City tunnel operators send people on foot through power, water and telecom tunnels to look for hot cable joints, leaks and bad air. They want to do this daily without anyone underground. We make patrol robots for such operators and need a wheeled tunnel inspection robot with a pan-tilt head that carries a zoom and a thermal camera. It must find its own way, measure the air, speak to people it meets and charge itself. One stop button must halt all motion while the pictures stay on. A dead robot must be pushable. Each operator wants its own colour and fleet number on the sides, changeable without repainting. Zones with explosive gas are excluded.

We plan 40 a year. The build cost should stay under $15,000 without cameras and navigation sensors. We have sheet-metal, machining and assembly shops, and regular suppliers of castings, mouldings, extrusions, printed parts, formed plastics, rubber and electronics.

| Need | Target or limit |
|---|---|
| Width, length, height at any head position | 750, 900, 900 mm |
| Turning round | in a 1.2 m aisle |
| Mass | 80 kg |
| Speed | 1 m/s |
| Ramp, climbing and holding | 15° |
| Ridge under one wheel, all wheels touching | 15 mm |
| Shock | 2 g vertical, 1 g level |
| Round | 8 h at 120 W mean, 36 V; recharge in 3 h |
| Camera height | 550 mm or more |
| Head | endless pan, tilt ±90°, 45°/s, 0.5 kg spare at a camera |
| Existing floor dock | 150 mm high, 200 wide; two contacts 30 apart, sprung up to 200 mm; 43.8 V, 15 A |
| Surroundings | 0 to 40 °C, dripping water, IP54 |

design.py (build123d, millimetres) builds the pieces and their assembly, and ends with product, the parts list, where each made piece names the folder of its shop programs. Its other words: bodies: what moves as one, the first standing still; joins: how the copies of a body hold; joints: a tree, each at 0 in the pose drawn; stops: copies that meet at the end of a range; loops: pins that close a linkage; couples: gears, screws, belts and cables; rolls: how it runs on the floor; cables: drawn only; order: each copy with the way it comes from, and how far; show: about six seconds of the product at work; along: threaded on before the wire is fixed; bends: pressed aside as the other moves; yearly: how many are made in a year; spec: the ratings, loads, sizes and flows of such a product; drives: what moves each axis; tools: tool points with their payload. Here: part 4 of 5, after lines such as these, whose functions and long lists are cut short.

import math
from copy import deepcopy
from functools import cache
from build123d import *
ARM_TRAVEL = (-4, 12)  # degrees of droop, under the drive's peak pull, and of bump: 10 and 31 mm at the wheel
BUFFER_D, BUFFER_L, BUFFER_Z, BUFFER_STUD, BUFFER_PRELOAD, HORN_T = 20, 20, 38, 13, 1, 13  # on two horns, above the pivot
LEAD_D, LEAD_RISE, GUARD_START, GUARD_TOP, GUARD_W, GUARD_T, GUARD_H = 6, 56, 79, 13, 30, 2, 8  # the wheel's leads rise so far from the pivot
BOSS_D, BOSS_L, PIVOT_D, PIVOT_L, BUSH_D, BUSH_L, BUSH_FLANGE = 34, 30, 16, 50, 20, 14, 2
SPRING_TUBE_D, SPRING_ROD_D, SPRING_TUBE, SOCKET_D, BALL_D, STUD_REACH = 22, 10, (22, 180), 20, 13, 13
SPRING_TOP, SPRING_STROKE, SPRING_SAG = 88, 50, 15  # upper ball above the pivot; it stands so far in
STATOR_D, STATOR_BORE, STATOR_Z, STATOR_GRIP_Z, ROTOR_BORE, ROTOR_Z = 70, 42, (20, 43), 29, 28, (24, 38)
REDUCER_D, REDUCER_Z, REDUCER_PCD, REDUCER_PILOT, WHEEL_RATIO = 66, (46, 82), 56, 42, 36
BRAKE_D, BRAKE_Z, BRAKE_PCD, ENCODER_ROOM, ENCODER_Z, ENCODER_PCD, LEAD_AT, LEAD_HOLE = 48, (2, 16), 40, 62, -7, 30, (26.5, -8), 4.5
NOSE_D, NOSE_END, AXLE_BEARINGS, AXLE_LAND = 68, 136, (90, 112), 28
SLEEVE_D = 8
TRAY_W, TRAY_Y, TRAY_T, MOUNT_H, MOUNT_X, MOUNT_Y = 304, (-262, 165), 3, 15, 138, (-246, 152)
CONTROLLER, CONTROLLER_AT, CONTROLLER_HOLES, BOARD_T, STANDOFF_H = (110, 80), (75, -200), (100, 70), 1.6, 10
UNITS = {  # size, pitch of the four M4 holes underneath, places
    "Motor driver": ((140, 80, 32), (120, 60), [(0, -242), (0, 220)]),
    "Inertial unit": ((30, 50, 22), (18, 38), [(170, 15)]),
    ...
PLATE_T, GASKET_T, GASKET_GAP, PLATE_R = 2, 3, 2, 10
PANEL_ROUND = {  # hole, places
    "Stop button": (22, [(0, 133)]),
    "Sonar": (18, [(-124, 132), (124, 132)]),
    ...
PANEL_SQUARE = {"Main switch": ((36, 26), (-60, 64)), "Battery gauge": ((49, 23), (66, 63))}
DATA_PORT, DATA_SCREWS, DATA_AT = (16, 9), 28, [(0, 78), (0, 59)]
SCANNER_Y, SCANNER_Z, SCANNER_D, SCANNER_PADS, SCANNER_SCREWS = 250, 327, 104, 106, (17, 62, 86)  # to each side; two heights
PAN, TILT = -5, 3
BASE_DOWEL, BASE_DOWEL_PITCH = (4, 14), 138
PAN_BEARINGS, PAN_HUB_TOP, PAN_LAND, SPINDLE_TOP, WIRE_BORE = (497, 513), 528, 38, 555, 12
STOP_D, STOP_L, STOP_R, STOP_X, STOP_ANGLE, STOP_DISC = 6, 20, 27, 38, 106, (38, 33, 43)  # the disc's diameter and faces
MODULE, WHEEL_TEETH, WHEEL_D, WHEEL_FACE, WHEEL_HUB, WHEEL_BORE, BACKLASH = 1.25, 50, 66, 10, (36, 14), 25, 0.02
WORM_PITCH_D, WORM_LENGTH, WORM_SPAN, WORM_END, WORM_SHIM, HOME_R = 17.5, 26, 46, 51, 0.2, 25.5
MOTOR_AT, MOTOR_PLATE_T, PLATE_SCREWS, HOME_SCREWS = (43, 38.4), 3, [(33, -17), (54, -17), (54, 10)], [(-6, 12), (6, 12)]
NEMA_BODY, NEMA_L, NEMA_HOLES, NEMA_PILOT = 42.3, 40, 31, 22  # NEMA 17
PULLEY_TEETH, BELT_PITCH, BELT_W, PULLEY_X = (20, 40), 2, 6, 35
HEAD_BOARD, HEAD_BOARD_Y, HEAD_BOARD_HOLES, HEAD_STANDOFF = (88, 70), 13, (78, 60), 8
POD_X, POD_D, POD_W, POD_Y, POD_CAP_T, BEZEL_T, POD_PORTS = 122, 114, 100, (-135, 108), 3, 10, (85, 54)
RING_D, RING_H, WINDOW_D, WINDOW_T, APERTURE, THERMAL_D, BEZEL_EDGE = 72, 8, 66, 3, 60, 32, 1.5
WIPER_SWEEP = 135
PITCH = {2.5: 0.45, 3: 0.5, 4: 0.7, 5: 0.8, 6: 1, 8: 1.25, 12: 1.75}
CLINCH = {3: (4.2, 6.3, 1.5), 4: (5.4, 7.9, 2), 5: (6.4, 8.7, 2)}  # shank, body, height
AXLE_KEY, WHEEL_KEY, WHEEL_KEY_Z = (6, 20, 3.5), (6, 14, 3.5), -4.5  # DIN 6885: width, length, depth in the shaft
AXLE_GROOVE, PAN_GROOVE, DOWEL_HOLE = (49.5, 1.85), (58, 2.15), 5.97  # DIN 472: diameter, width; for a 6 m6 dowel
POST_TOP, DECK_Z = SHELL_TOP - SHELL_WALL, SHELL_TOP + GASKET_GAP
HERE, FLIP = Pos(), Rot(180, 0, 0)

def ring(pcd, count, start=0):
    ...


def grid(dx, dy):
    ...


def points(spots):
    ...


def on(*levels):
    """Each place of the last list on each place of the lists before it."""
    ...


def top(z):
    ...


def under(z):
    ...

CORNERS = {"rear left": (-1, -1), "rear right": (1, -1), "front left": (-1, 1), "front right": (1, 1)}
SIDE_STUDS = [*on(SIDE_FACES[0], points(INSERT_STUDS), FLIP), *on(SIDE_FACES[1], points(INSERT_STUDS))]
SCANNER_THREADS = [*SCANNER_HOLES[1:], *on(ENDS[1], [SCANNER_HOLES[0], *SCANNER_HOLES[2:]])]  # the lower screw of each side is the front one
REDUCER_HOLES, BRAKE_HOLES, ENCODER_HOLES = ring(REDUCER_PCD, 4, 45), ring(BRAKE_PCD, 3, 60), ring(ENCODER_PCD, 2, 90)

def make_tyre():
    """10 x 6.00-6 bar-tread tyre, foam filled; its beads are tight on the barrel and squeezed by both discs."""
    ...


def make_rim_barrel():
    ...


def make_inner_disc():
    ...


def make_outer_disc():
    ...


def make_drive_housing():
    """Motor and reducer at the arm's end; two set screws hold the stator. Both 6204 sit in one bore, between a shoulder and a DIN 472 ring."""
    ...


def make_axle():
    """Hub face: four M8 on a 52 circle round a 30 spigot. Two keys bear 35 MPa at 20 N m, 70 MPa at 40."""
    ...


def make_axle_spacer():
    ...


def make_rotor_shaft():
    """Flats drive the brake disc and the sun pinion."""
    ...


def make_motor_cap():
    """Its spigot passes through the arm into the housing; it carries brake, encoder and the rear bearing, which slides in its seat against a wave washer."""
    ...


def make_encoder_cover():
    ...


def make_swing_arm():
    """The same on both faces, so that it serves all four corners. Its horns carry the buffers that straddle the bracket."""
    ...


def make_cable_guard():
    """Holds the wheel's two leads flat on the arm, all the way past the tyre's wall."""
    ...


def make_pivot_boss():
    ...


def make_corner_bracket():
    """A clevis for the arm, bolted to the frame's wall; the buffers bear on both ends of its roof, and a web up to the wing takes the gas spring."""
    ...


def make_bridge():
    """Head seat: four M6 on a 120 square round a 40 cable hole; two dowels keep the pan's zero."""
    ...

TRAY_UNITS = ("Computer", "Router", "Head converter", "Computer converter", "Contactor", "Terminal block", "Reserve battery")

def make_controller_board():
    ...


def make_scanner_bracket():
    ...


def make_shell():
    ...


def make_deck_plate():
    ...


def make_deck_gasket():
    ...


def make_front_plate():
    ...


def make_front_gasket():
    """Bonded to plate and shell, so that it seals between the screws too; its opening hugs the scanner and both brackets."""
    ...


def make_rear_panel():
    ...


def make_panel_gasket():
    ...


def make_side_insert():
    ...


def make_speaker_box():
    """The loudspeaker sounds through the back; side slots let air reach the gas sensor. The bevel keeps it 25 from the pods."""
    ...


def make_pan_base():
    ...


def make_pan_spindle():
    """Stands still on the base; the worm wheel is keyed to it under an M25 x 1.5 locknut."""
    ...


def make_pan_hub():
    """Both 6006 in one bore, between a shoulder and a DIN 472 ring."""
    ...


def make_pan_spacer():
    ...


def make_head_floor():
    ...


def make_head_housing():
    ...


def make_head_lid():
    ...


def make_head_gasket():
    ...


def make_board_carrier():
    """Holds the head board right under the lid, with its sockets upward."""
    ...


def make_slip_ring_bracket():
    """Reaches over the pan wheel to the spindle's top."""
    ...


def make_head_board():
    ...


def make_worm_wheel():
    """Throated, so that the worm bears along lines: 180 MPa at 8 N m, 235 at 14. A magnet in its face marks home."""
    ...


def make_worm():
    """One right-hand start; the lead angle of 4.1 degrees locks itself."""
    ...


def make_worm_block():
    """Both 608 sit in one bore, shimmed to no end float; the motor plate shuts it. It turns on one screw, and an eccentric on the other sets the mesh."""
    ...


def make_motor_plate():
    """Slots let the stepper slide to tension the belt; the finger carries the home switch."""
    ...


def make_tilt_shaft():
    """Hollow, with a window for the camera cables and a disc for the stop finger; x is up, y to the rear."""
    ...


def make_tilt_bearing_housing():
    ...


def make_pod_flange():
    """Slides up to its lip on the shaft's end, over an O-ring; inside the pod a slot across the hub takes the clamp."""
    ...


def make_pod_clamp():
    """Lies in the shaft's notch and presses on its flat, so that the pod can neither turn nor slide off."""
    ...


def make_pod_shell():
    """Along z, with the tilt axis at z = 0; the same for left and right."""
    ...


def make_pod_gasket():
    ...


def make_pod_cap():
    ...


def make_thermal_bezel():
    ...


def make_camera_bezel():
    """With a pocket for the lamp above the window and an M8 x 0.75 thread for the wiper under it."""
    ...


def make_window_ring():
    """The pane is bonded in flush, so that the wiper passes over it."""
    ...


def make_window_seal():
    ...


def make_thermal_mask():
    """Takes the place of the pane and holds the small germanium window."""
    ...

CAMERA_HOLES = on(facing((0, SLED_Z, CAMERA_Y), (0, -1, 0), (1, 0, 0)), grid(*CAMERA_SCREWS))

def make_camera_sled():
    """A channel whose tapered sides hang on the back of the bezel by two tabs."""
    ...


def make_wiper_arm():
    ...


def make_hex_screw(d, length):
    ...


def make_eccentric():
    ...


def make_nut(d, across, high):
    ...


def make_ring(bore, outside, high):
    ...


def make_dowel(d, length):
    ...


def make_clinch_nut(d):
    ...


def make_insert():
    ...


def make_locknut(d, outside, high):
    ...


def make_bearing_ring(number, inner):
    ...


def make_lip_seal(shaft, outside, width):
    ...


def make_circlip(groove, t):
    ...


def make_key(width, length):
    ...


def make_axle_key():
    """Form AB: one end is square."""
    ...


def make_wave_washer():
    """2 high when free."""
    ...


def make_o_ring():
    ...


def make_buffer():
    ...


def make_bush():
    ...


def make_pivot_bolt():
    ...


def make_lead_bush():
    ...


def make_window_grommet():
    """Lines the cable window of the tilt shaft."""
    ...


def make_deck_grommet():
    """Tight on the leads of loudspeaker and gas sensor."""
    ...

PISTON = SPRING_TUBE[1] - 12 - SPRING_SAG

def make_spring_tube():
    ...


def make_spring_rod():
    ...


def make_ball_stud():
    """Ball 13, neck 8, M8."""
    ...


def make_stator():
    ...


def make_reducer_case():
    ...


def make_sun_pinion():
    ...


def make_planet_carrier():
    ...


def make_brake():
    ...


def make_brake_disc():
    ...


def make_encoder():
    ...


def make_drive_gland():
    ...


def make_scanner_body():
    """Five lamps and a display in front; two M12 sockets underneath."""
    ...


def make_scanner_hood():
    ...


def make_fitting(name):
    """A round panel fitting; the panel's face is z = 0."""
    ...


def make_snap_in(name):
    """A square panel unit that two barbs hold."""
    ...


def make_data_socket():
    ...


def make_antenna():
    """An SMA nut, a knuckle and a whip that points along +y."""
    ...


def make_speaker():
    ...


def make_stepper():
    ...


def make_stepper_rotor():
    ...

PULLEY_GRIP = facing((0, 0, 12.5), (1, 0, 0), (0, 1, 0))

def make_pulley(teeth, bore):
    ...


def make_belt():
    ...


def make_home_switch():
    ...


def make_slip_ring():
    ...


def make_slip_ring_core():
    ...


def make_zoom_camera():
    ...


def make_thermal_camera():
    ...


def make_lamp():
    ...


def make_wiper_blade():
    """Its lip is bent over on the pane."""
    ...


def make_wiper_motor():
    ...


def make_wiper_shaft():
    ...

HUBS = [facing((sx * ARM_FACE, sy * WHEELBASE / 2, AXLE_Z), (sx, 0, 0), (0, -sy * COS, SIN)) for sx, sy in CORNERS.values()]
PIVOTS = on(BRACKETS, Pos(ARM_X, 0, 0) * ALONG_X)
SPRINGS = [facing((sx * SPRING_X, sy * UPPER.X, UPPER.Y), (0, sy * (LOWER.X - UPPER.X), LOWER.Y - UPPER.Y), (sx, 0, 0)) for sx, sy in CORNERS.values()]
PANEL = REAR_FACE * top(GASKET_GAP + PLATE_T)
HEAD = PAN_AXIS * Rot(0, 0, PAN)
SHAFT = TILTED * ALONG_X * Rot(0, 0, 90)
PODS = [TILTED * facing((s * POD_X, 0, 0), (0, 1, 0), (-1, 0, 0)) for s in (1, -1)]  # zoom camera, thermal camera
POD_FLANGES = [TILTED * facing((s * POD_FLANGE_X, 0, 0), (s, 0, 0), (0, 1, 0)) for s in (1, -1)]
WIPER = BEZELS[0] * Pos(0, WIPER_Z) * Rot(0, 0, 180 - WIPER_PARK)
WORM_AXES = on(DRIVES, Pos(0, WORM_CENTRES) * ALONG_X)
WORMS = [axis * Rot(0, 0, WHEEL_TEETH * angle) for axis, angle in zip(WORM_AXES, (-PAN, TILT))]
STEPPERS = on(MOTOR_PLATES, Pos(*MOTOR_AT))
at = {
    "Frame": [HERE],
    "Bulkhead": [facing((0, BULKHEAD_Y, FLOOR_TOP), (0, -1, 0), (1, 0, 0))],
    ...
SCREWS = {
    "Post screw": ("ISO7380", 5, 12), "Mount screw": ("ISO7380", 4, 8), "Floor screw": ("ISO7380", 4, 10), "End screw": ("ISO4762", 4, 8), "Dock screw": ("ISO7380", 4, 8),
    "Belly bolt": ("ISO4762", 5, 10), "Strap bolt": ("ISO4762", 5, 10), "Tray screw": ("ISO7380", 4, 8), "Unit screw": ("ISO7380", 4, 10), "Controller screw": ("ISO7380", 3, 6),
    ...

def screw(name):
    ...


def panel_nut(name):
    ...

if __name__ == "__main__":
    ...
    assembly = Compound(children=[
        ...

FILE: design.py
        *[place * make_ring(3, CLINCH[3][0], STANDOFF_H) for place in at["Tray standoff"]],  # Tray standoff
        *[place * make_controller_board() for place in at["Controller board"]],  # Controller board
        *[place * screw("Controller screw") for place in at["Controller screw"]],  # Controller screw
        *[place * make_bridge() for place in at["Bridge"]],  # Bridge
        *[place * screw("Bridge screw") for place in at["Bridge screw"]],  # Bridge screw
        *[place * screw("Head bolt") for place in at["Head bolt"]],  # Head bolt
        *[place * make_dowel(*BASE_DOWEL) for place in at["Base dowel"]],  # Base dowel
        *[place * make_scanner_body() for place in at["Scanner body"]],  # Scanner body
        *[place * make_scanner_hood() for place in at["Scanner hood"]],  # Scanner hood
        *[place * make_scanner_bracket() for place in at["Scanner bracket"]],  # Scanner bracket
        *[place * screw("Scanner screw") for place in at["Scanner screw"]],  # Scanner screw
        *[place * screw("Scanner foot screw") for place in at["Scanner foot screw"]],  # Scanner foot screw
        *[place * make_shell() for place in at["Shell"]],  # Shell
        *[place * make_insert() for place in at["Shell insert"]],  # Shell insert
        *[place * make_side_insert() for place in at["Side insert"]],  # Side insert
        *[place * make_ring(0, 3, 8) for place in at["Side stud"]],  # Side stud
        *[place * make_nut(3, 5.5, 2.4) for place in at["Side nut"]],  # Side nut
        *[place * make_panel_gasket() for place in at["Panel gasket"]],  # Panel gasket
        *[place * make_rear_panel() for place in at["Rear panel"]],  # Rear panel
        *[place * screw("Panel screw") for place in at["Panel screw"]],  # Panel screw
        *[place * make_fitting("Stop button") for place in at["Stop button"]],  # Stop button
        *[place * make_fitting("Sonar") for place in at["Sonar"]],  # Sonar
        *[place * make_fitting("Lit button") for place in at["Lit button"]],  # Lit button
        *[place * make_fitting("Charge socket") for place in at["Charge socket"]],  # Charge socket
        *[place * make_fitting("Antenna socket") for place in at["Antenna socket"]],  # Antenna socket
        *[place * panel_nut("Stop button") for place in at["Stop button nut"]],  # Stop button nut
        *[place * panel_nut("Sonar") for place in at["Sonar nut"]],  # Sonar nut
        *[place * panel_nut("Lit button") for place in at["Lit button nut"]],  # Lit button nut
        *[place * panel_nut("Charge socket") for place in at["Charge socket nut"]],  # Charge socket nut
        *[place * panel_nut("Antenna socket") for place in at["Antenna socket nut"]],  # Antenna socket nut
        *[place * make_snap_in("Main switch") for place in at["Main switch"]],  # Main switch
        *[place * make_snap_in("Battery gauge") for place in at["Battery gauge"]],  # Battery gauge
        *[place * make_data_socket() for place in at["Data socket"]],  # Data socket
        *[place * screw("Data screw") for place in at["Data screw"]],  # Data screw
        *[place * make_antenna() for place in at["Antenna"]],  # Antenna
        *[place * make_front_gasket() for place in at["Front gasket"]],  # Front gasket
        *[place * make_front_plate() for place in at["Front plate"]],  # Front plate
        *[place * screw("Front screw") for place in at["Front screw"]],  # Front screw
        *[place * make_fitting("Stop button") for place in at["Front stop button"]],  # Front stop button
        *[place * panel_nut("Stop button") for place in at["Front stop button nut"]],  # Front stop button nut
        *[place * make_deck_gasket() for place in at["Deck gasket"]],  # Deck gasket

        *[place * make_ring(5.3, SLEEVE_D, DECK_Z - POST_TOP) for place in at["Deck sleeve"]],  # Deck sleeve
        *[place * make_deck_plate() for place in at["Deck plate"]],  # Deck plate
        *[place * make_deck_grommet() for place in at["Deck grommet"]],  # Deck grommet
        *[place * screw("Deck screw") for place in at["Deck screw"]],  # Deck screw
        *[place * screw("Deck edge screw") for place in at["Deck edge screw"]],  # Deck edge screw
        *[place * make_speaker_box() for place in at["Speaker box"]],  # Speaker box
        *[place * make_insert() for place in at["Box insert"]],  # Box insert
        *[place * make_speaker() for place in at["Speaker"]],  # Speaker
        *[place * screw("Box screw") for place in at["Box screw"]],  # Box screw
        *[place * make_corner_bracket() for place in at["Corner bracket"]],  # Corner bracket
        *[place * screw("Bracket bolt") for place in at["Bracket bolt"]],  # Bracket bolt
        *[place * make_pivot_bolt() for place in at["Pivot bolt"]],  # Pivot bolt
        *[place * make_swing_arm() for place in at["Swing arm"]],  # Swing arm
        *[place * make_pivot_boss() for place in at["Pivot boss"]],  # Pivot boss
        *[place * make_bush() for place in at["Pivot bush"]],  # Pivot bush
        *[place * make_buffer() for place in at["Bump buffer"]],  # Bump buffer
        *[place * make_buffer() for place in at["Rebound buffer"]],  # Rebound buffer
        *[place * make_cable_guard() for place in at["Cable guard"]],  # Cable guard
        *[place * make_ring(3, CLINCH[3][0], GUARD_H) for place in at["Guard standoff"]],  # Guard standoff
        *[place * screw("Guard screw") for place in at["Guard screw"]],  # Guard screw
        *[place * screw("Keeper screw") for place in at["Keeper screw"]],  # Keeper screw
        *[place * make_ball_stud() for place in at["Upper ball stud"]],  # Upper ball stud
        *[place * make_ball_stud() for place in at["Lower ball stud"]],  # Lower ball stud
        *[place * make_spring_tube() for place in at["Gas spring tube"]],  # Gas spring tube
        *[place * make_spring_rod() for place in at["Gas spring rod"]],  # Gas spring rod
        *[place * make_drive_housing() for place in at["Drive housing"]],  # Drive housing
        *[place * make_axle() for place in at["Axle"]],  # Axle
        *[place * make_reducer_case() for place in at["Reducer case"]],  # Reducer case
        *[place * make_sun_pinion() for place in at["Sun pinion"]],  # Sun pinion
        *[place * make_planet_carrier() for place in at["Planet carrier"]],  # Planet carrier
        *[place * make_stator() for place in at["Stator"]],  # Stator
        *[place * make_rotor_shaft() for place in at["Rotor shaft"]],  # Rotor shaft
        *[place * make_motor_cap() for place in at["Motor cap"]],  # Motor cap
        *[place * make_brake() for place in at["Brake"]],  # Brake
        *[place * make_brake_disc() for place in at["Brake disc"]],  # Brake disc
        *[place * make_encoder() for place in at["Encoder"]],  # Encoder
        *[place * make_rim_barrel() for place in at["Rim barrel"]],  # Rim barrel
        *[place * make_outer_disc() for place in at["Outer disc"]],  # Outer disc
        *[place * make_bearing_ring(6204, False) for place in at["Axle bearing outer"]],  # Axle bearing outer
        *[place * make_bearing_ring(6204, True) for place in at["Axle bearing inner"]],  # Axle bearing inner
        *[place * make_axle_spacer() for place in at["Axle spacer"]],  # Axle spacer
        *[place * make_circlip(AXLE_GROOVE[0], 1.75) for place in at["Axle circlip"]],  # Axle circlip
        *[place * make_lip_seal(AXLE_LAND, 47, 7) for place in at["Axle seal"]],  # Axle seal
        *[place * make_axle_key() for place in at["Axle key"]],  # Axle key
        *[place * make_locknut(20, 32, 6) for place in at["Axle locknut"]],  # Axle locknut
        *[place * screw("Reducer screw") for place in at["Reducer screw"]],  # Reducer screw
        *[place * make_bearing_ring(608, False) for place in at["Rotor bearing outer"]],  # Rotor bearing outer
        *[place * make_bearing_ring(608, True) for place in at["Rotor bearing inner"]],  # Rotor bearing inner
        *[place * make_wave_washer() for place in at["Wave washer"]],  # Wave washer
        *[place * screw("Stator screw") for place in at["Stator screw"]],  # Stator screw
        *[place * make_ring(ROTOR_BORE, STATOR_BORE - 1, ROTOR_Z[1] - ROTOR_Z[0]) for place in at["Rotor"]],  # Rotor
        *[place * make_ring(0, 6, 3) for place in at["Encoder magnet"]],  # Encoder magnet
        *[place * make_lead_bush() for place in at["Lead bush"]],  # Lead bush
        *[place * screw("Brake screw") for place in at["Brake screw"]],  # Brake screw
        *[place * screw("Encoder screw") for place in at["Encoder screw"]],  # Encoder screw
        *[place * make_encoder_cover() for place in at["Encoder cover"]],  # Encoder cover
        *[place * screw("Cap screw") for place in at["Cap screw"]],  # Cap screw
        *[place * make_drive_gland() for place in at["Drive gland"]],  # Drive gland
        *[place * make_tyre() for place in at["Tyre"]],  # Tyre
        *[place * make_inner_disc() for place in at["Inner disc"]],  # Inner disc
        *[place * screw("Rim screw") for place in at["Rim screw"]],  # Rim screw
        *[place * screw("Wheel bolt") for place in at["Wheel bolt"]],  # Wheel bolt
        *[place * make_pan_base() for place in at["Pan base"]],  # Pan base
        *[place * make_nut(6, 10, 5.2) for place in at["Head nut"]],  # Head nut
        *[place * make_pan_spindle() for place in at["Pan spindle"]],  # Pan spindle
        *[place * screw("Spindle screw") for place in at["Spindle screw"]],  # Spindle screw
        *[place * make_bearing_ring(6006, True) for place in at["Pan bearing inner"]],  # Pan bearing inner
        *[place * make_bearing_ring(6006, False) for place in at["Pan bearing outer"]],  # Pan bearing outer
        *[place * make_pan_spacer() for place in at["Pan spacer"]],  # Pan spacer
        *[place * make_circlip(PAN_GROOVE[0], 2) for place in at["Pan circlip"]],  # Pan circlip
        *[place * make_lip_seal(PAN_LAND, 55, 7) for place in at["Pan seal"]],  # Pan seal
        *[place * make_pan_hub() for place in at["Pan hub"]],  # Pan hub
        *[place * make_head_housing() for place in at["Head housing"]],  # Head housing
        *[place * make_board_carrier() for place in at["Board carrier"]],  # Board carrier
        *[place * screw("Hub screw") for place in at["Hub screw"]],  # Hub screw
        *[place * make_head_floor() for place in at["Head floor"]],  # Head floor
        *[place * make_head_lid() for place in at["Head lid"]],  # Head lid
        *[place * make_head_gasket() for place in at["Head gasket"]],  # Head gasket
        *[place * screw("Head screw") for place in at["Head screw"]],  # Head screw
        *[place * screw("Carrier screw") for place in at["Carrier screw"]],  # Carrier screw
        *[place * make_ring(3, CLINCH[3][0], HEAD_STANDOFF) for place in at["Carrier standoff"]],  # Carrier standoff
        *[place * make_head_board() for place in at["Head board"]],  # Head board
        *[place * screw("Head board screw") for place in at["Head board screw"]],  # Head board screw
        *[place * make_clinch_nut(3) for place in at["Carrier clinch nut"]],  # Carrier clinch nut
        *[place * make_slip_ring_bracket() for place in at["Slip ring bracket"]],  # Slip ring bracket
        *[place * make_clinch_nut(3) for place in at["Slip ring clinch nut"]],  # Slip ring clinch nut
        *[place * screw("Slip ring foot screw") for place in at["Slip ring foot screw"]],  # Slip ring foot screw
        *[place * make_slip_ring() for place in at["Slip ring"]],  # Slip ring
        *[place * make_slip_ring_core() for place in at["Slip ring core"]],  # Slip ring core
        *[place * screw("Slip ring screw") for place in at["Slip ring screw"]],  # Slip ring screw
        *[place * make_worm_wheel() for place in at["Worm wheel"]],  # Worm wheel
        *[place * make_key(*WHEEL_KEY[:2]) for place in at["Wheel key"]],  # Wheel key
        *[place * make_locknut(25, 38, 7) for place in at["Wheel locknut"]],  # Wheel locknut
        *[place * make_ring(0, 4, 2) for place in at["Home magnet"]],  # Home magnet
        *[place * make_worm_block() for place in at["Worm block"]],  # Worm block
        *[place * screw("Pan block screw") for place in at["Pan block screw"]],  # Pan block screw
        *[place * screw("Tilt block screw") for place in at["Tilt block screw"]],  # Tilt block screw
        *[place * make_eccentric() for place in at["Mesh eccentric"]],  # Mesh eccentric
        *[place * make_hex_screw(5, 20) for place in at["Mesh screw"]],  # Mesh screw
        *[place * make_ring(17, 21.9, WORM_SHIM) for place in at["Worm shim"]],  # Worm shim
        *[place * make_worm() for place in at["Worm"]],  # Worm
        *[place * make_bearing_ring(608, True) for place in at["Worm bearing inner"]],  # Worm bearing inner
        *[place * make_bearing_ring(608, False) for place in at["Worm bearing outer"]],  # Worm bearing outer
        *[place * make_motor_plate() for place in at["Motor plate"]],  # Motor plate
        *[place * screw("Plate screw") for place in at["Plate screw"]],  # Plate screw
        *[place * make_stepper() for place in at["Stepper"]],  # Stepper
        *[place * make_stepper_rotor() for place in at["Stepper rotor"]],  # Stepper rotor
        *[place * screw("Stepper screw") for place in at["Stepper screw"]],  # Stepper screw
        *[place * make_home_switch() for place in at["Home switch"]],  # Home switch
        *[place * screw("Home screw") for place in at["Home screw"]],  # Home screw
        *[place * make_pulley(PULLEY_TEETH[0], 5) for place in at["Motor pulley"]],  # Motor pulley
        *[place * make_pulley(PULLEY_TEETH[1], 8) for place in at["Worm pulley"]],  # Worm pulley
        *[place * screw("Motor pulley screw") for place in at["Motor pulley screw"]],  # Motor pulley screw
        *[place * screw("Worm pulley screw") for place in at["Worm pulley screw"]],  # Worm pulley screw
        *[place * make_belt() for place in at["Belt"]],  # Belt
        *[place * make_tilt_shaft() for place in at["Tilt shaft"]],  # Tilt shaft
        *[place * make_window_grommet() for place in at["Window grommet"]],  # Window grommet
        *[place * make_dowel(STOP_D, STOP_L) for place in at["Stop finger"]],  # Stop finger
        *[place * make_tilt_bearing_housing() for place in at["Tilt bearing housing"]],  # Tilt bearing housing
        *[place * make_bearing_ring(6004, False) for place in at["Tilt bearing outer"]],  # Tilt bearing outer
        *[place * make_bearing_ring(6004, True) for place in at["Tilt bearing inner"]],  # Tilt bearing inner
        *[place * make_lip_seal(20, 32, 5) for place in at["Tilt seal"]],  # Tilt seal
        *[place * make_dowel(STOP_D, STOP_L) for place in at["Stop pin"]],  # Stop pin
        *[place * screw("Tilt flange screw") for place in at["Tilt flange screw"]],  # Tilt flange screw
        *[place * make_pod_flange() for place in at["Pod flange"]],  # Pod flange
        *[place * screw("Pod flange screw") for place in at["Pod flange screw"]],  # Pod flange screw
        *[place * make_o_ring() for place in at["Pod O-ring"]],  # Pod O-ring
        *[place * make_pod_clamp() for place in at["Pod clamp"]],  # Pod clamp
        *[place * screw("Pod clamp screw") for place in at["Pod clamp screw"]],  # Pod clamp screw
        *[place * make_pod_shell() for place in at["Pod shell"]],  # Pod shell
        *[place * make_pod_gasket() for place in at["Pod gasket"]],  # Pod gasket
        *[place * make_pod_cap() for place in at["Pod cap"]],  # Pod cap
        *[place * screw("Pod cap screw") for place in at["Pod cap screw"]],  # Pod cap screw
        *[place * make_camera_bezel() for place in at["Camera bezel"]],  # Camera bezel
        *[place * make_thermal_bezel() for place in at["Thermal bezel"]],  # Thermal bezel
        *[place * screw("Bezel screw") for place in at["Bezel screw"]],  # Bezel screw
        *[place * make_window_ring() for place in at["Window ring"]],  # Window ring
        *[place * make_window_seal() for place in at["Window seal"]],  # Window seal
        *[place * make_ring(0, WINDOW_D, WINDOW_T) for place in at["Window"]],  # Window
        *[place * make_thermal_mask() for place in at["Thermal mask"]],  # Thermal mask
        *[place * make_ring(0, THERMAL_D, 2) for place in at["Thermal window"]],  # Thermal window
        *[place * make_camera_sled() for place in at["Camera sled"]],  # Camera sled
        *[place * screw("Sled screw") for place in at["Sled screw"]],  # Sled screw
        *[place * make_zoom_camera() for place in at["Zoom camera"]],  # Zoom camera
        *[place * make_thermal_camera() for place in at["Thermal camera"]],  # Thermal camera
        *[place * screw("Camera screw") for place in at["Camera screw"]],  # Camera screw
        *[place * make_lamp() for place in at["Lamp"]],  # Lamp
        *[place * make_wiper_motor() for place in at["Wiper motor"]],  # Wiper motor
        *[place * make_wiper_shaft() for place in at["Wiper shaft"]],  # Wiper shaft
        *[place * make_wiper_arm() for place in at["Wiper arm"]],  # Wiper arm
        *[place * make_nut(4, 7, 2) for place in at["Wiper nut"]],  # Wiper nut
        *[place * make_wiper_blade() for place in at["Wiper blade"]],  # Wiper blade
    ])


# ---- The product
def copies(name, k=0, of=1):
    """The names of a piece's copies, or the k-th of so many equal shares of them."""
    count = len(at[name]) // of
    return [f"{name}-{k * count + i + 1}" for i in range(count)]


def share(names, k=0, of=1):
    return [copy for name in names for copy in copies(name, k, of)]


def xyz(place):
    return [round(v, 3) for v in place.position]


def way(place, direction=(0, 0, 1)):
    return [round(v, 6) for v in (place * Pos(*direction)).position - place.position]


def made(material, finish, **words):
    return {"material": material, "finish": finish, **words}


def bought(name, finish="steel", grams=None, threads=(), **words):
    return {"bought": name, "finish": finish, **({"grams": grams} if grams else {}), **({"threads": list(threads)} if threads else {}), **words}


def thread(places, d, depth, pitch=None, male=False):
    return [{"male": male, "d": d, "pitch": pitch or PITCH[d], "from": xyz(place), "to": xyz(place * top(-depth))} for place in places]


def cased(name, rating, finish, grams):
    return {name: bought(rating, finish, grams, thread(on(grid(*UNITS[name][1]), FLIP), 4, 9))}


def fitting(name, rating, finish, grams, more=()):
    d = PANEL_ROUND[name][0]
    pitch, size = (1, f"M{d}x1") if d > 8 else (0.7, "1/4-36")
    return {name: bought(rating, finish, grams, [*thread([HERE], d, 10, pitch, True), *more]), name + " nut": bought(f"panel nut {size}", "nickel", None, thread([top(3)], d, 3, pitch))}


WHITE, GREY, BLACK = "#dfe1de paint", "#c4c7c8 paint", "#1b1c1e paint"
TURNED, SHEET = "aluminium 6061-T6", "aluminium 5052-H32"
GAS_SPRING = "gas spring 22/10, 400 N, stroke 50, oil damped, with 13 mm ball studs M8"
MOTOR = "frameless brushless motor 70 x 23, 36 V 200 W, 0.64 N m, with Hall sensors"
REDUCER = "planetary reducer 66 mm, two stages, 36:1, hollow output 18 with two keyways"
BRAKE = "spring-applied brake 48 x 14, 24 V 5 W, 0.62 N m"
STEPPER = "stepper motor NEMA 17, 24 V 1.5 A, 0.42 N m"
WIPER_MOTOR = "geared wiper servo motor 12 mm, 24 V 2 W, 30 rpm, sealed M8 bush"
SLIP_RING = "capsule slip ring, 14 ways, 24 V 5 A, CAN and two Ethernet lines"
LASER_SCANNER = "laser scanner, 270 degrees, 20 m, 24 V 8 W"

MADE = {
    "Frame": made(SHEET, BLACK), "Bulkhead": made(SHEET, BLACK), "Front wall": made(SHEET, BLACK), "Nose plate": made(SHEET, BLACK), "Post": made(TURNED, "aluminium"),
    "Belly pan": made(SHEET, "#8d8c86 paint"), "Belly end": made(SHEET, "#8d8c86 paint"), "Battery pad": made("foam", "black foam"), "Battery strap": made(SHEET, "aluminium"),
    "Hatch": made(SHEET, "#8d8c86 paint"), "Hatch gasket": made("rubber EPDM", "black rubber"),
    "Tray": made(SHEET, "aluminium"), "Controller board": made("FR4", "green"), "Bridge": made(TURNED, "aluminium"), "Scanner bracket": made(SHEET, "aluminium"),
    "Shell": made("ABS", BLACK), "Side insert": made(SHEET, "#a9a89f paint"), "Panel gasket": made("foam", "black foam"), "Rear panel": made(SHEET, GREY),
    "Front gasket": made("foam", "black foam"), "Front plate": made(SHEET, GREY), "Deck gasket": made("foam", "black foam"), "Deck plate": made(SHEET, GREY), "Speaker box": made("PA12", WHITE),
    "Corner bracket": made(TURNED, "#77787a paint"), "Swing arm": made("structural steel S355", BLACK), "Pivot boss": made("structural steel S355", BLACK),
    "Drive housing": made(TURNED, "aluminium"), "Axle": made("alloy steel 42CrMo4", "zinc steel"), "Axle spacer": made("stainless steel 303", "stainless steel"), "Rotor shaft": made("steel C45", "steel"),
    "Motor cap": made(TURNED, "#2a2b2d paint"), "Encoder cover": made(SHEET, "#2a2b2d paint"), "Rim barrel": made(TURNED, "aluminium"), "Inner disc": made(TURNED, "#55575a paint"), "Outer disc": made(TURNED, "aluminium"),
    "Pan base": made(TURNED, WHITE), "Pan spindle": made("stainless steel 303", "stainless steel"), "Pan spacer": made("stainless steel 303", "stainless steel"), "Pan hub": made(TURNED, "#55575a paint"),
    "Head floor": made(TURNED, WHITE), "Head housing": made("aluminium 6063-T6", WHITE), "Head lid": made(TURNED, WHITE), "Head gasket": made("silicone", "#b9bbb9 rubber"),
    "Board carrier": made(SHEET, "aluminium"), "Head board": made("FR4", "green"),
    "Worm": made("alloy steel 42CrMo4", "steel"), "Worm block": made(TURNED, "aluminium"), "Motor plate": made(SHEET, "aluminium"),
    "Tilt shaft": made("stainless steel 303", "stainless steel"), "Tilt bearing housing": made(TURNED, WHITE), "Pod flange": made(TURNED, WHITE),
    "Pod shell": made("aluminium 6063-T6", WHITE), "Pod gasket": made("rubber EPDM", "black rubber"), "Pod cap": made(SHEET, WHITE), "Camera bezel": made(TURNED, BLACK), "Thermal bezel": made(TURNED, BLACK),
    "Window ring": made(TURNED, "aluminium"), "Window seal": made("rubber EPDM", "black rubber"), "Thermal mask": made(TURNED, BLACK), "Camera sled": made(SHEET, "aluminium"),
    "Wiper arm": made("stainless steel 304", BLACK), "Pod clamp": made("structural steel S355", "zinc steel"), "Slip ring bracket": made(SHEET, "aluminium"), "Cable guard": made(SHEET, BLACK),
    "Belly front": made(SHEET, "#8d8c86 paint"), "Latch post": made(TURNED, "aluminium"), "Battery latch": made("stainless steel 304", "stainless steel"),
}

BOUGHT = {
    **{name: bought(f"{standard} M{d}x{length}", "blackened steel" if name in ("End screw", "Head bolt", "Bezel screw") else "stainless steel") for name, (standard, d, length) in SCREWS.items()},
    **{name: bought("CLINCH M5") for name in ("Wing clinch nut", "Belly clinch nut")},
    **{name: bought("CLINCH M4") for name in ("End clinch nut", "Front clinch nut", "Hatch clinch nut")}, **{name: bought("CLINCH M3") for name in ("Carrier clinch nut", "Slip ring clinch nut")},
    "Tray standoff": bought("STANDOFF M3x10"), "Carrier standoff": bought("STANDOFF M3x8"), "Guard standoff": bought("STANDOFF M3x8"),
    "Latch screw": bought("DIN 653 knurled thumb screw M5 x 16", "stainless steel", None, thread([HERE], 5, 16, male=True)), "Base dowel": bought("ISO2338 4x14"), "Latch pin": bought("ISO2338 4x8"),
    "Mesh screw": bought("ISO4017 M5x20", "stainless steel"), "Mesh eccentric": bought("eccentric bush for M5, throw 0.8, 10 across flats", "stainless steel"),
    "Worm shim": bought("bearing shim 17 x 22 x 0.2"), "Pod O-ring": bought("ORING 20x2", "black rubber", material="rubber NBR"),
    "Wave washer": bought("wave washer for bearing 608, 30 N", material="spring steel", flexible=True),
    "Worm wheel": bought("throated worm wheel CuSn12, module 1.25, 50 teeth, centres 40, bore 25 with keyway", "bronze", material="phosphor bronze"),
    **{name: bought(f"polyurethane buffer 20 x 20, {grade}, stud M6", "black rubber", 12, thread([HERE], 6, BUFFER_STUD, male=True), material="rubber")
       for name, grade in (("Bump buffer", "80 Shore A, 150 N/mm"), ("Rebound buffer", "92 Shore A, 400 N/mm"))},
    "Shell insert": bought("INSERT M4x6", "brass"), "Box insert": bought("INSERT M4x6", "brass"), "Side stud": bought("STUD M3x8", "stainless steel"), "Side nut": bought("ISO4032 M3"),
    "Head nut": bought("ISO4032 M6", "blackened steel"), "Wiper nut": bought("ISO4035 M4", "blackened steel"),
    **{name: bought("ISO 8734 hardened dowel 6 m6 x 20") for name in ("Stop finger", "Stop pin")},
    "Edge seal": bought("self-adhesive EPDM sponge strip, 6 thick", "black foam", material="foam"), "Belly seam": bought("polyurethane seam sealant", "#55575a rubber", material="rubber"),
    "Deck sleeve": bought("spacer sleeve 5.3 x 8 x 6", "stainless steel"), "Wiper blade": bought("wiper rubber, cut to 66", "black rubber", material="rubber EPDM"),
    **{name: bought("oval cable grommet 36 x 22", "black rubber", material="rubber EPDM") for name in ("Tray grommet", "Floor grommet")},
    "Deck grommet": bought("cable grommet 20, for two leads", "black rubber", material="rubber EPDM"),
    "Gland": bought("cable gland M12x1.5 for 6 mm cable", "black plastic", 6, thread([HERE], 12, 8, 1.5, True)),
    "Lead bush": bought("nylon cable bush 4.5 x 3 x 10", "white plastic", material="PA6"), "Window grommet": bought("oval cable grommet 28 x 11", "black rubber", material="rubber EPDM"),
    "Gland seal": bought("sealing washer 12 x 16 x 1", "black rubber", material="rubber EPDM"),
    "Gland nut": bought("gland locknut M12x1.5", "black plastic", 2, thread([top(4)], 12, 4, 1.5)),
    "Rubber mount": bought("vibration mount 15 x 15, M4 both ends", "#222222 plastic", 8, thread([FLIP, top(MOUNT_H)], 4, 6.5)),
    "Battery": bought("LiFePO4 battery 36 V 30 Ah, 12 cells in series, with a grip, two catch holes underneath, plugs, fused one-way charge ports and a management board that counts charge and reports on CAN", "#27508f plastic", 9000),
    **cased("Motor driver", "two-channel brushless servo driver 36 V 2 x 20 A, CAN, 24 V brake outputs with a release input", "#30343a paint", 420),
    **cased("Inertial unit", "inertial measuring unit 5 V 0.5 W", "#b3541e paint", 70),
    **cased("Dock contacts", "charging contact block 44 V 15 A, with blocking diode", "#2b2b2b plastic", 140),
    **cased("Computer", "fanless computer 12 V 25 W, with CAN and a 3 W audio output", "#3b3e44 paint", 800),
    **cased("Router", "wireless router 12 V 6 W, four ports", "#46586e paint", 260),
    **cased("Head converter", "DC converter 36 V to 24 V 6 A, two inputs with diodes", "aluminium", 260),
    **cased("Computer converter", "DC converter 36 V to 12 V 8 A", "aluminium", 260),
    **cased("Contactor", "two-pole contactor 48 V 60 A, coil 24 V 3 W", "#d9d9d4 plastic", 190),
    **cased("Fuse holder", "fuse holder with MIDI fuse 58 V 30 A", "#8f1f1a plastic", 50),
    **cased("Terminal block", "two-pole distribution block 48 V 80 A, with fused taps", "#777c80 plastic", 80),
    **cased("Reserve battery", "LiFePO4 reserve battery 25.6 V 1.5 Ah, 8 cells in series, with its own charger", "#27508f plastic", 450),
    **cased("Gas sensor", "gas and climate sensor 24 V 2 W: methane, oxygen, smoke, humidity", "#555a60 plastic", 150),
    "Scanner body": bought(LASER_SCANNER, "#a9ab9f paint", 900, thread(on(top(-SCANNER_Z), SCANNER_THREADS), 5, 10)), "Scanner hood": bought(LASER_SCANNER, "#141416 plastic", 200),
    **fitting("Stop button", "emergency stop button 22 mm, two NC contacts, 24 V 3 A", "#c0231c plastic", 45),
    **fitting("Sonar", "ultrasonic sensor M18, 24 V 0.5 W", "#17181a plastic", 35),
    **fitting("Lit button", "illuminated spring-return push button 19 mm, two poles, 24 V 2 A", "#4fd36a plastic", 20),
    **fitting("Charge socket", "charging socket 44 V 15 A with hinged cap", "#b5b7b6 paint", 55),
    **fitting("Antenna socket", "SMA bulkhead socket", "brass", 5, thread([top(9)], 6.35, 7, 0.7, True)),
    "Antenna": bought("hinged whip antenna 2.4 and 5 GHz, SMA", "#17181a plastic", 22, thread([top(7.5)], 6.35, 7.5, 0.7)),
    "Main switch": bought("sealed snap-in rocker breaker 48 V 30 A", "#1d1d1f plastic", 35, material="PA6"), "Battery gauge": bought("sealed snap-in battery gauge 24 V 0.3 W", "#16201b plastic", 25, material="ABS"),
    "Data socket": bought("sealed panel data socket, USB", "#1d1d1f plastic", 12, thread(on(ring(DATA_SCREWS, 2), top(-PLATE_T)), 3, 6)),
    "Speaker": bought("loudspeaker 45 mm, 8 ohm 3 W", "#2a2a2a plastic", 45),
    "Pivot bolt": bought("ISO 7379 shoulder screw 16 x 50, M12", "steel", None, thread([top(-PIVOT_L)], 12, 18, male=True)),
    "Pivot bush": bought("flanged bush 16 x 20 x 16", "bronze", material="sintered bronze"),
    **{name: bought(GAS_SPRING, "steel", 14, thread([top(STUD_REACH + 9.5)], 8, 9.5, male=True)) for name in ("Upper ball stud", "Lower ball stud")},
    "Gas spring tube": bought(GAS_SPRING, BLACK, 170), "Gas spring rod": bought(GAS_SPRING, BLACK, 80),
    **{f"{name} bearing {race}": bought(kind) for name, kind in (("Axle", "BEARING 6204"), ("Rotor", "BEARING 608"), ("Worm", "BEARING 608"), ("Tilt", "BEARING 6004"), ("Pan", "ball bearing 6006-2RS")) for race in ("inner", "outer")},
    "Axle circlip": bought("DIN 472 circlip 47 x 1.75", "blackened steel", material="spring steel", flexible=True), "Pan circlip": bought("DIN 472 circlip 55 x 2", "blackened steel", material="spring steel", flexible=True),
    **{name: bought(f"radial shaft seal {size}", "black rubber", material="rubber NBR") for name, size in (("Axle seal", "28 x 47 x 7"), ("Pan seal", "38 x 55 x 7"), ("Tilt seal", "20 x 32 x 5"))},
    "Axle key": bought("DIN 6885 parallel key AB 6 x 6 x 20"), "Wheel key": bought("DIN 6885 parallel key 6 x 6 x 14"),
    "Axle locknut": bought("locknut KM4, M20x1", threads=thread([top(6)], 20, 6, 1)), "Wheel locknut": bought("locknut KM5, M25x1.5", threads=thread([top(7)], 25, 7, 1.5)),
    "Reducer case": bought(REDUCER, "#4a4d52 paint", 520), "Sun pinion": bought(REDUCER, "steel", 3), "Planet carrier": bought(REDUCER, "steel", 190),
    "Stator": bought(MOTOR, "copper", 290), "Rotor": bought(MOTOR, "nickel", 70), "Brake": bought(BRAKE, "zinc steel", 110, thread(on(BRAKE_HOLES, under(BRAKE_Z[0])), 3, 8)), "Brake disc": bought(BRAKE, "#5b4a3a plastic", 15),
    "Encoder": bought("magnetic encoder module 5 V, 4096 counts", "#1f6b3a plastic", 8), "Encoder magnet": bought("MAGNET 6x3", "nickel"), "Home magnet": bought("MAGNET 4x2", "nickel"),
    "Drive gland": bought("brass cable gland M10x1 with O-ring, for 4 to 6.5 mm cable", "nickel", 9, thread([HERE], 10, 6, 1, True)),
    "Tyre": bought("tyre 10 x 6.00-6, bar tread, foam filled", "#3d3f3f rubber", 1900, material="rubber NR"),
    "Slip ring": bought(SLIP_RING, "#1d1d1f plastic", 22), "Slip ring core": bought(SLIP_RING, "#c9a24a plastic", 10),
    "Stepper": bought(STEPPER, "#26282b paint", 220, thread(grid(NEMA_HOLES, NEMA_HOLES), 3, 6)), "Stepper rotor": bought(STEPPER, "steel", 60),
    "Home switch": bought("Hall switch 5 V 10 mA", "#d9a514 plastic", 4, thread(points(HOME_SCREWS), 3, 7)),
    "Motor pulley": bought("GT2 pulley, 20 teeth, bore 5", "aluminium", 6, thread([PULLEY_GRIP * top(8)], 3, 5.5)), "Worm pulley": bought("GT2 pulley, 40 teeth, bore 8", "aluminium", 15, thread([PULLEY_GRIP * top(8)], 3, 4)),
    "Belt": bought("toothed belt GT2 x 6, 138 long", "black rubber", 2, material="rubber CR"),
    "Window": bought("optical glass window 66 x 3", "clear", material="glass"), "Thermal window": bought("germanium window 32 x 2", "#34363c paint", 9, material="glass"),
    "Zoom camera": bought("30x zoom camera 1920 x 1080, 24 V 6 W, with lamp and wiper outputs", "#1a1b1e paint", 330, thread(CAMERA_HOLES, 3, 6)),
    "Thermal camera": bought("thermal camera 384 x 288, 24 V 3 W", "#2c2e33 paint", 220, thread(CAMERA_HOLES, 3, 6)),
    "Lamp": bought("potted infrared LED lamp 12 V 2 W", "#0c0c0e plastic", 4),
    "Wiper motor": bought(WIPER_MOTOR, "steel", 18, thread([top(BEZEL_T)], 8, BEZEL_T, 0.75, True)), "Wiper shaft": bought(WIPER_MOTOR, "steel", 3, thread([top(BEZEL_T + 8)], 4, 4, male=True)),
}

BOUGHT |= {f"Front stop button{part}": BOUGHT[f"Stop button{part}"] for part in ("", " nut")}

CORNER_BODIES = {
    "arm": ["Swing arm", "Pivot boss", "Pivot bush", "Lower ball stud", "Drive housing", "Axle bearing outer", "Axle circlip", "Axle seal", "Reducer case", "Reducer screw", "Rotor bearing outer",
            "Stator", "Motor cap", "Lead bush", "Brake", "Brake screw", "Encoder", "Encoder screw", "Encoder cover", "Cap screw", "Drive gland", "Stator screw", "Wave washer", "Keeper screw",
            "Bump buffer", "Rebound buffer", "Cable guard", "Guard standoff", "Guard screw"],
    "wheel": ["Axle", "Axle key", "Axle bearing inner", "Axle spacer", "Axle locknut", "Planet carrier", "Rim barrel", "Inner disc", "Outer disc", "Rim screw", "Tyre", "Wheel bolt"],
    "rotor": ["Rotor shaft", "Rotor", "Rotor bearing inner", "Sun pinion", "Brake disc", "Encoder magnet"],
    "spring tube": ["Gas spring tube"],
    "spring rod": ["Gas spring rod"],
}
HEAD_PIECES = ["Pan hub", "Pan bearing outer", "Pan circlip", "Pan seal", "Hub screw", "Head floor", "Head housing", "Head lid", "Head gasket", "Head screw", "Board carrier", "Carrier screw",
               "Carrier standoff", "Head board", "Head board screw", "Carrier clinch nut", "Slip ring", "Slip ring screw", "Worm block", "Pan block screw", "Tilt block screw", "Worm bearing outer",
               "Motor plate", "Plate screw", "Stepper", "Stepper screw", "Home switch", "Home screw", "Belt", "Tilt bearing housing", "Tilt bearing outer", "Tilt seal", "Stop pin", "Tilt flange screw",
               "Slip ring bracket", "Slip ring clinch nut", "Slip ring foot screw", "Mesh eccentric", "Mesh screw", "Worm shim"]
POD_PIECES = ["Tilt shaft", "Window grommet", "Stop finger", "Tilt bearing inner", "Pod flange", "Pod flange screw", "Pod shell", "Pod gasket", "Pod cap", "Pod cap screw", "Camera bezel", "Thermal bezel",
              "Bezel screw", "Window ring", "Window seal", "Window", "Thermal mask", "Thermal window", "Camera sled", "Sled screw", "Zoom camera", "Thermal camera", "Camera screw", "Lamp", "Wiper motor",
              "Pod O-ring", "Pod clamp", "Pod clamp screw"]
HEAD_AXES, BELLY_ENDS = ("pan", "tilt"), ["Belly front-1", "Belly end-1"]

bodies = {
    "frame": ["Frame-1"],
    **{f"{corner} {body}": share(names, k, 4) for k, corner in enumerate(CORNERS) for body, names in CORNER_BODIES.items()},
    "head": share(HEAD_PIECES),
    "pods": [*share(POD_PIECES), *share(["Worm wheel", "Wheel key", "Wheel locknut", "Home magnet"], 1, 2)],
    **{f"{axis} worm": share(["Worm", "Worm bearing inner", "Worm pulley", "Worm pulley screw"], k, 2) for k, axis in enumerate(HEAD_AXES)},
    **{f"{axis} rotor": share(["Stepper rotor", "Motor pulley", "Motor pulley screw"], k, 2) for k, axis in enumerate(HEAD_AXES)},
    "wiper": share(["Wiper shaft", "Wiper arm", "Wiper nut", "Wiper blade"]),
}


def joined(name, hosts, how):
    """Joins each copy of a piece to its host; the copies are shared evenly among the hosts."""
    hosts = copies(hosts) if isinstance(hosts, str) else hosts
    return [[copy, host, how] for k, host in enumerate(hosts) for copy in copies(name, k, len(hosts))]


# Flanges that meet metal to metal are laid in liquid gasket: belly lips, dock contacts, drive housings, caps and covers, pan base, spindle and hub,
# tilt bearing housings, pod flanges and side inserts. That film, and the seals that come with the panel's fittings, are not drawn or listed
joins = [join for name, hosts, how in [
    ("Bulkhead", "Frame", "weld"), ("Front wall", "Frame", "weld"), ("Nose plate", "Frame", "weld"), ("Nose plate", "Front wall", "weld"), ("Pivot boss", "Swing arm", "weld"),  # TIG
    ("Edge seal", "Frame", "glue"), ("Belly seam", BELLY_ENDS, "glue"), ("Front gasket", "Front plate", "glue"), ("Front gasket", "Shell", "glue"),
    ("Tray grommet", "Tray", "snap"), ("Floor grommet", "Frame", "snap"), ("Deck grommet", "Deck plate", "snap"),
    ("Shell insert", "Shell", "press"), ("Box insert", "Speaker box", "press"),  # knurled, and pressed in hot
    ("Wing clinch nut", "Frame", "press"), ("Belly clinch nut", "Belly pan", "press"), ("End clinch nut", BELLY_ENDS, "press"), ("Front clinch nut", "Belly front", "press"), ("Hatch clinch nut", "Belly pan", "press"),
    ("Battery pad", "Battery strap", "glue"), ("Guard standoff", "Cable guard", "press"), ("Base dowel", "Bridge", "press"), ("Latch pin", "Battery latch", "press"),
    ("Tray standoff", "Tray", "press"), ("Side stud", "Side insert", "press"), ("Speaker", "Speaker box", "glue"),
    ("Main switch", "Rear panel", "snap"), ("Battery gauge", "Rear panel", "snap"),
    ("Pivot bush", "Pivot boss", "press"), ("Axle bearing outer", "Drive housing", "press"), ("Axle bearing inner", "Axle", "press"), ("Axle circlip", "Drive housing", "snap"),
    ("Axle seal", "Drive housing", "press"), ("Rotor", "Rotor shaft", "glue"), ("Encoder magnet", "Rotor shaft", "glue"),
    ("Lead bush", "Motor cap", "glue"), ("Window grommet", "Tilt shaft", "glue"), ("Rotor bearing inner", "Rotor shaft", "press"),
    ("Pan bearing outer", "Pan hub", "press"), ("Pan bearing inner", "Pan spindle", "press"), ("Pan circlip", "Pan hub", "snap"), ("Pan seal", "Pan hub", "press"),
    ("Carrier standoff", "Board carrier", "press"), ("Carrier clinch nut", "Board carrier", "press"), ("Slip ring clinch nut", "Slip ring bracket", "press"),
    ("Slip ring core", "Pan spindle", "glue"),  # with soft silicone, which gives way to run-out
    ("Home magnet", "Worm wheel", "glue"), ("Worm bearing inner", "Worm", "press"), ("Worm bearing outer", "Worm block", "press"), ("Stop finger", "Tilt shaft", "press"), ("Stop pin", ["Tilt bearing housing-1"], "press"),
    ("Tilt bearing outer", "Tilt bearing housing", "press"), ("Tilt bearing inner", "Tilt shaft", "press"), ("Tilt seal", "Tilt bearing housing", "press"),
    ("Window ring", ["Camera bezel-1", "Thermal bezel-1"], "glue"), ("Window seal", "Window ring", "glue"), ("Window", ["Window seal-1"], "glue"), ("Thermal mask", ["Window seal-2"], "glue"),  # the window seal is bonded on both faces, not squeezed
    ("Thermal window", "Thermal mask", "glue"), ("Lamp", "Camera bezel", "glue"), ("Wiper blade", "Wiper arm", "glue"),
] for join in joined(name, hosts, how)]


def hinge(name, parent, child, place, axis, **words):
    return {"name": name, "type": "hinge", "on": parent, "moves": child, "at": xyz(place), "axis": axis, **words}


joints = [
    hinge("pan", "frame", "head", HEAD * top(PAN_BEARINGS[1]), [0, 0, 1]),
    hinge("tilt", "head", "pods", SHAFT, way(SHAFT), range=[-90 - TILT, 90 - TILT]),
    hinge("wiper", "pods", "wiper", WIPER, way(WIPER * FLIP), range=[0, WIPER_SWEEP]),
]
couples, loops, stops, bends = [], [], [], []
drives = [{"joint": "wiper", "by": ["Wiper motor-1", "Wiper shaft-1"], "rated": 0.15, "peak": 0.3, "speed": 180}]
for k, axis in enumerate(HEAD_AXES):
    n = k + 1
    joints += [hinge(f"{axis} worm", "head", f"{axis} worm", WORMS[k], way(WORMS[k])), hinge(f"{axis} rotor", "head", f"{axis} rotor", STEPPERS[k], way(STEPPERS[k]))]
    couples += [{"follows": f"{axis} worm", "drive": axis, "ratio": (-WHEEL_TEETH, WHEEL_TEETH)[k], "between": [f"Worm-{n}", f"Worm wheel-{n}"]},
                {"follows": f"{axis} rotor", "drive": f"{axis} worm", "between": [f"Motor pulley-{n}", f"Worm pulley-{n}"], "belt": f"Belt-{n}"}]
    drives += [{"joint": axis, "by": [f"Stepper-{n}", f"Stepper rotor-{n}"], "rated": 8, "peak": 14, "speed": 45}]  # 0.2 N m at speed x 100 x 0.4; the greased worm locks itself
for k, (corner, (sx, sy)) in enumerate(CORNERS.items()):
    n, arm = k + 1, f"{corner} arm"
    joints += [hinge(f"{corner} swing", "frame", arm, PIVOTS[k], [sy, 0, 0], range=list(ARM_TRAVEL)),
               hinge(f"{corner} wheel", arm, f"{corner} wheel", at["Tyre"][k], [-1, 0, 0]),
               hinge(f"{corner} rotor", arm, f"{corner} rotor", HUBS[k] * top(ROTOR_Z[0]), [-1, 0, 0]),
               hinge(f"{corner} spring eye", "frame", f"{corner} spring tube", SPRINGS[k], [sy, 0, 0]),  # both ends of the gas spring are ball joints
               {"name": f"{corner} spring", "type": "slide", "on": f"{corner} spring tube", "moves": f"{corner} spring rod", "at": xyz(SPRINGS[k] * top(PISTON)), "axis": way(SPRINGS[k] * FLIP), "range": [-SPRING_SAG, SPRING_STROKE - SPRING_SAG]}]
    # The gas spring gives 28.3 N m: 13.6 carry the robot and the rest preloads the rebound buffer, so the arm floats. The bump buffer adds 3.8 N m a degree; the harder
    # rebound buffer adds 10 and bears the drive's peak pull. The buffers end both ways while the gas spring has 10 mm or more to go. Its force is not listed
    loops += [{"between": [f"{corner} spring rod", arm], "at": xyz(at["Gas spring rod"][k]), "axis": [1, 0, 0]}]
    bends += [[f"{buffer} buffer-{n}", f"Corner bracket-{n}"] for buffer in ("Rebound", "Bump")]
    stops += [{"joint": f"{corner} swing", "at": angle, "between": pair} for angle, pair in zip(ARM_TRAVEL, bends[-2:])]
    couples += [{"follows": f"{corner} rotor", "drive": f"{corner} wheel", "ratio": WHEEL_RATIO, "between": [f"Sun pinion-{n}", f"Planet carrier-{n}"], "unit": True}]
    drives += [{"joint": f"{corner} wheel", "by": [f"Stator-{n}", f"Rotor-{n}"], "rated": 20, "peak": 40, "speed": 500, "brake": True}]  # 0.64 N m x 36 x 0.9

# ---- Order of assembly
def put(name, k=0, of=1, side=(0, 0, 1), travel=None, **words):
    """Steps that bring in a share of a piece's copies, each from a side of its own."""
    steps = {}
    for copy in copies(name, k, of):
        steps.setdefault(tuple(way(at[name][int(copy.rpartition("-")[2]) - 1], side)), []).append(copy)
    return [{"put": names, "from": list(direction), "travel": travel or (SCREWS[name][2] + 4 if name in SCREWS else 40), **words} for direction, names in steps.items()]


def bring(names, direction, travel):
    return [{"put": names, "from": list(direction), "travel": travel}]


def first(*names):
    return [{"put": list(names)}]


def group(name, *steps):
    return [{"group": name, "steps": [step for some in steps for step in some]}]


def bearing(name, n):
    return [f"{name} bearing outer-{n}", f"{name} bearing inner-{n}"]


ABOVE, BELOW = (0, 0, 1), (0, 0, -1)


def corner_steps(k):
    n, out, inward = k + 1, way(HUBS[k]), way(HUBS[k] * FLIP)
    one = lambda name, side=ABOVE, travel=None: put(name, k, 4, side, travel)
    return [
        *group(f"rotor {n}", first(f"Rotor shaft-{n}"), one("Rotor", BELOW), bring([f"Brake-{n}", f"Brake disc-{n}"], inward, 30), bring(bearing("Rotor", 2 * n), inward, 20), one("Encoder magnet"),
               bring(bearing("Rotor", 2 * n - 1), out, 20), one("Sun pinion")),
        *group(f"cap {n}", first(f"Motor cap-{n}"), one("Lead bush"), one("Wave washer"), bring([f"@rotor {n}"], out, 30), one("Brake screw"), one("Encoder", BELOW), one("Encoder screw")),
        *group(f"drive {n}", first(f"Drive housing-{n}"), bring(bearing("Axle", 2 * n - 1), out, 60), one("Axle spacer"), bring(bearing("Axle", 2 * n), out, 40), one("Axle circlip"), one("Axle seal", BELOW),
               one("Axle", travel=90), one("Axle locknut", travel=100), one("Axle key", BELOW, 100), bring(share(["Reducer case", "Planet carrier"], k, 4), inward, 100), one("Reducer screw", travel=100),
               one("Stator", BELOW, 60), one("Stator screw"), one("Drive gland")),
        *group(f"guard {n}", first(f"Cable guard-{n}"), one("Guard standoff", BELOW)),
        *group(f"arm {n}", first(f"Swing arm-{n}"), one("Pivot boss"), one("Pivot bush"), one("Bump buffer", travel=16), one("Rebound buffer", travel=16), bring([f"@drive {n}"], out, 40), one("Keeper screw"),
               bring([f"@cap {n}"], inward, 90), one("Encoder cover"), one("Cap screw"), bring([f"@guard {n}"], out, 20), one("Guard screw")),
        *group(f"corner {n}", first(f"Corner bracket-{n}"), bring([f"@arm {n}"], BELOW, 90), one("Pivot bolt", travel=80),
               bring(share(["Gas spring tube", "Gas spring rod", "Upper ball stud", "Lower ball stud"], k, 4), inward, 60)),
        *bring([f"@corner {n}"], out, 120), *one("Bracket bolt"),
    ]


def wheel_steps(k):
    n = k + 1
    return [*group(f"wheel {n}", first(f"Rim barrel-{n}"), put("Inner disc", k, 4, BELOW), put("Rim screw", 2 * k, 8), bring([f"Tyre-{n}"], way(HUBS[k]), 170), put("Outer disc", k, 4), put("Rim screw", 2 * k + 1, 8)),
            *bring([f"@wheel {n}"], way(HUBS[k]), 160), *put("Wheel bolt", k, 4)]


def worm_drive(k):
    n, along = k + 1, way(WORM_AXES[k])
    one = lambda name, side=ABOVE, travel=None: put(name, k, 2, side, travel)
    return [*group(f"worm {n}", first(f"Worm-{n}"), bring(bearing("Worm", 2 * n - 1), along, 40), bring(bearing("Worm", 2 * n), way(WORM_AXES[k] * FLIP), 20)),
            *group(f"worm drive {n}", first(f"Worm block-{n}"), one("Worm shim", BELOW, 70), bring([f"@worm {n}"], along, 70), one("Motor plate"), one("Plate screw"),
                   bring([f"Stepper-{n}", f"Stepper rotor-{n}"], way(STEPPERS[k] * FLIP), 30), one("Stepper screw"), one("Home switch", BELOW), one("Home screw"), one("Worm pulley"), one("Worm pulley screw"),
                   one("Motor pulley"), one("Motor pulley screw"), [{"put": [f"Belt-{n}"], "in_place": "wound"}])]  # the closed belt is slipped on with the stepper slid in


def pod_steps(k):
    n, ahead, bezel = k + 1, way(PODS[k]), ("Camera bezel-1", "Thermal bezel-1")[k]
    one = lambda name, side=ABOVE, travel=None: put(name, k, 2, side, travel)
    optics = ([*put("Window"), *put("Lamp"), *bring(["Wiper motor-1", "Wiper shaft-1"], way(WIPER * FLIP), 30), *group("wiper", first("Wiper arm-1"), put("Wiper blade", side=BELOW)), *bring(["@wiper"], ahead, 20), *put("Wiper nut")],
              [*put("Thermal mask"), *put("Thermal window")])[k]
    return [*group(f"eye {n}", first(bezel), one("Window ring"), one("Window seal"), optics, one("Camera sled", BELOW), one("Sled screw"), put(("Zoom camera", "Thermal camera")[k], side=BELOW, travel=110), one("Camera screw")),
            *group(f"flange {n}", first(f"Pod flange-{n}"), one("Pod O-ring", BELOW)),
            *group(f"pod {n}", first(f"Pod shell-{n}"), bring([f"@flange {n}"], way(POD_FLANGES[k] * FLIP), 40), one("Pod flange screw"), one("Pod gasket"), bring([f"@eye {n}"], ahead, 120), one("Bezel screw")),
            *group(f"tilt bearing {n}", first(f"Tilt bearing housing-{n}"), bring(bearing("Tilt", n), way(POD_FLANGES[k] * FLIP), 20), one("Tilt seal", BELOW), [] if k else put("Stop pin"))]


order = [
    *first("Frame-1"), *put("Bulkhead", side=(0, 0, 1), travel=100), *put("Front wall", side=BELOW), *put("Nose plate"), *put("Wing clinch nut"), *put("Motor driver", travel=100), *put("Inertial unit"),
    *put("Fuse holder"), *put("Floor screw"), *put("Floor grommet"), *put("Latch post", side=BELOW), *put("Latch post screw"), *put("Post"), *put("Post screw"), *put("Rubber mount"), *put("Mount screw"),
    *put("Gland seal"), *put("Gland", travel=20), *put("Gland nut"),
    *group("belly end 1", first("Belly front-1"), put("End clinch nut", 0, 2), put("Front clinch nut"), put("Belly front screw")), *group("belly end 2", first("Belly end-1"), put("End clinch nut", 1, 2)),
    *group("belly", first("Belly pan-1"), put("Belly clinch nut", travel=10), put("Dock contacts", travel=80), put("Dock screw"), put("Hatch clinch nut", travel=10),
           bring(["@belly end 1"], (0, 1, 0), 40), bring(["@belly end 2"], (0, -1, 0), 40), put("End screw"), [{"put": copies("Belly seam"), "in_place": "poured"}]),
    *bring(["@belly"], BELOW, 60), *put("Belly bolt"),
    *[step for k in range(4) for step in corner_steps(k)],
    *[step for k in (0, 1) for step in [*group(f"strap {k + 1}", first(f"Battery strap-{k + 1}"), put("Battery pad", k, 2, BELOW)), *bring([f"@strap {k + 1}"], ABOVE, 200)]], *put("Strap bolt"),
    *group("tray", first("Tray-1"), put("Tray standoff", side=BELOW), put("Tray grommet"), *[put(name) for name in TRAY_UNITS], put("Unit screw"), put("Controller board"), put("Controller screw")),
    *bring(["@tray"], ABOVE, 100), *put("Tray screw"),
    *group("bridge", first("Bridge-1"), put("Head bolt"), put("Base dowel")), *bring(["@bridge"], ABOVE, 40), *put("Bridge screw"),
    *put("Scanner bracket"), *put("Scanner foot screw"), *put("Edge seal", travel=120),
    *[step for k in (0, 1) for step in group(f"side {k + 1}", first(f"Side insert-{k + 1}"), put("Side stud", k, 2, BELOW))],
    *group("panel", first("Rear panel-1"), *[[*put(name, travel=50), *put(name + " nut", travel=50)] for name in PANEL_ROUND], *[put(name) for name in PANEL_SQUARE], put("Data socket", side=BELOW), put("Data screw")),
    *group("shell", first("Shell-1"), put("Shell insert"), bring(["@side 1"], way(SIDE_STUDS[0]), 20), bring(["@side 2"], way(SIDE_STUDS[-1]), 20), put("Side nut"), put("Panel gasket"),
           bring(["@panel"], way(PANEL), 60), put("Panel screw")),
    *bring(["@shell"], ABOVE, 260), *group("front", first("Front plate-1"), put("Front gasket", side=BELOW), put("Front stop button", travel=50), put("Front stop button nut", travel=50)), *bring(["@front"], ABOVE, 150), *put("Front screw"),
    *bring(["Scanner body-1", "Scanner hood-1"], ABOVE, 120), *put("Scanner screw"), *put("Deck gasket"), *put("Deck sleeve"),
    *group("speaker box", first("Speaker box-1"), put("Box insert"), put("Speaker", side=BELOW, travel=20)),
    *group("deck", first("Deck plate-1"), put("Deck grommet"), put("Gas sensor"), bring(["@speaker box"], ABOVE, 50), put("Box screw")), *bring(["@deck"], ABOVE, 80), *put("Deck screw"), *put("Deck edge screw"),
    *worm_drive(0), *worm_drive(1), *pod_steps(0), *pod_steps(1),
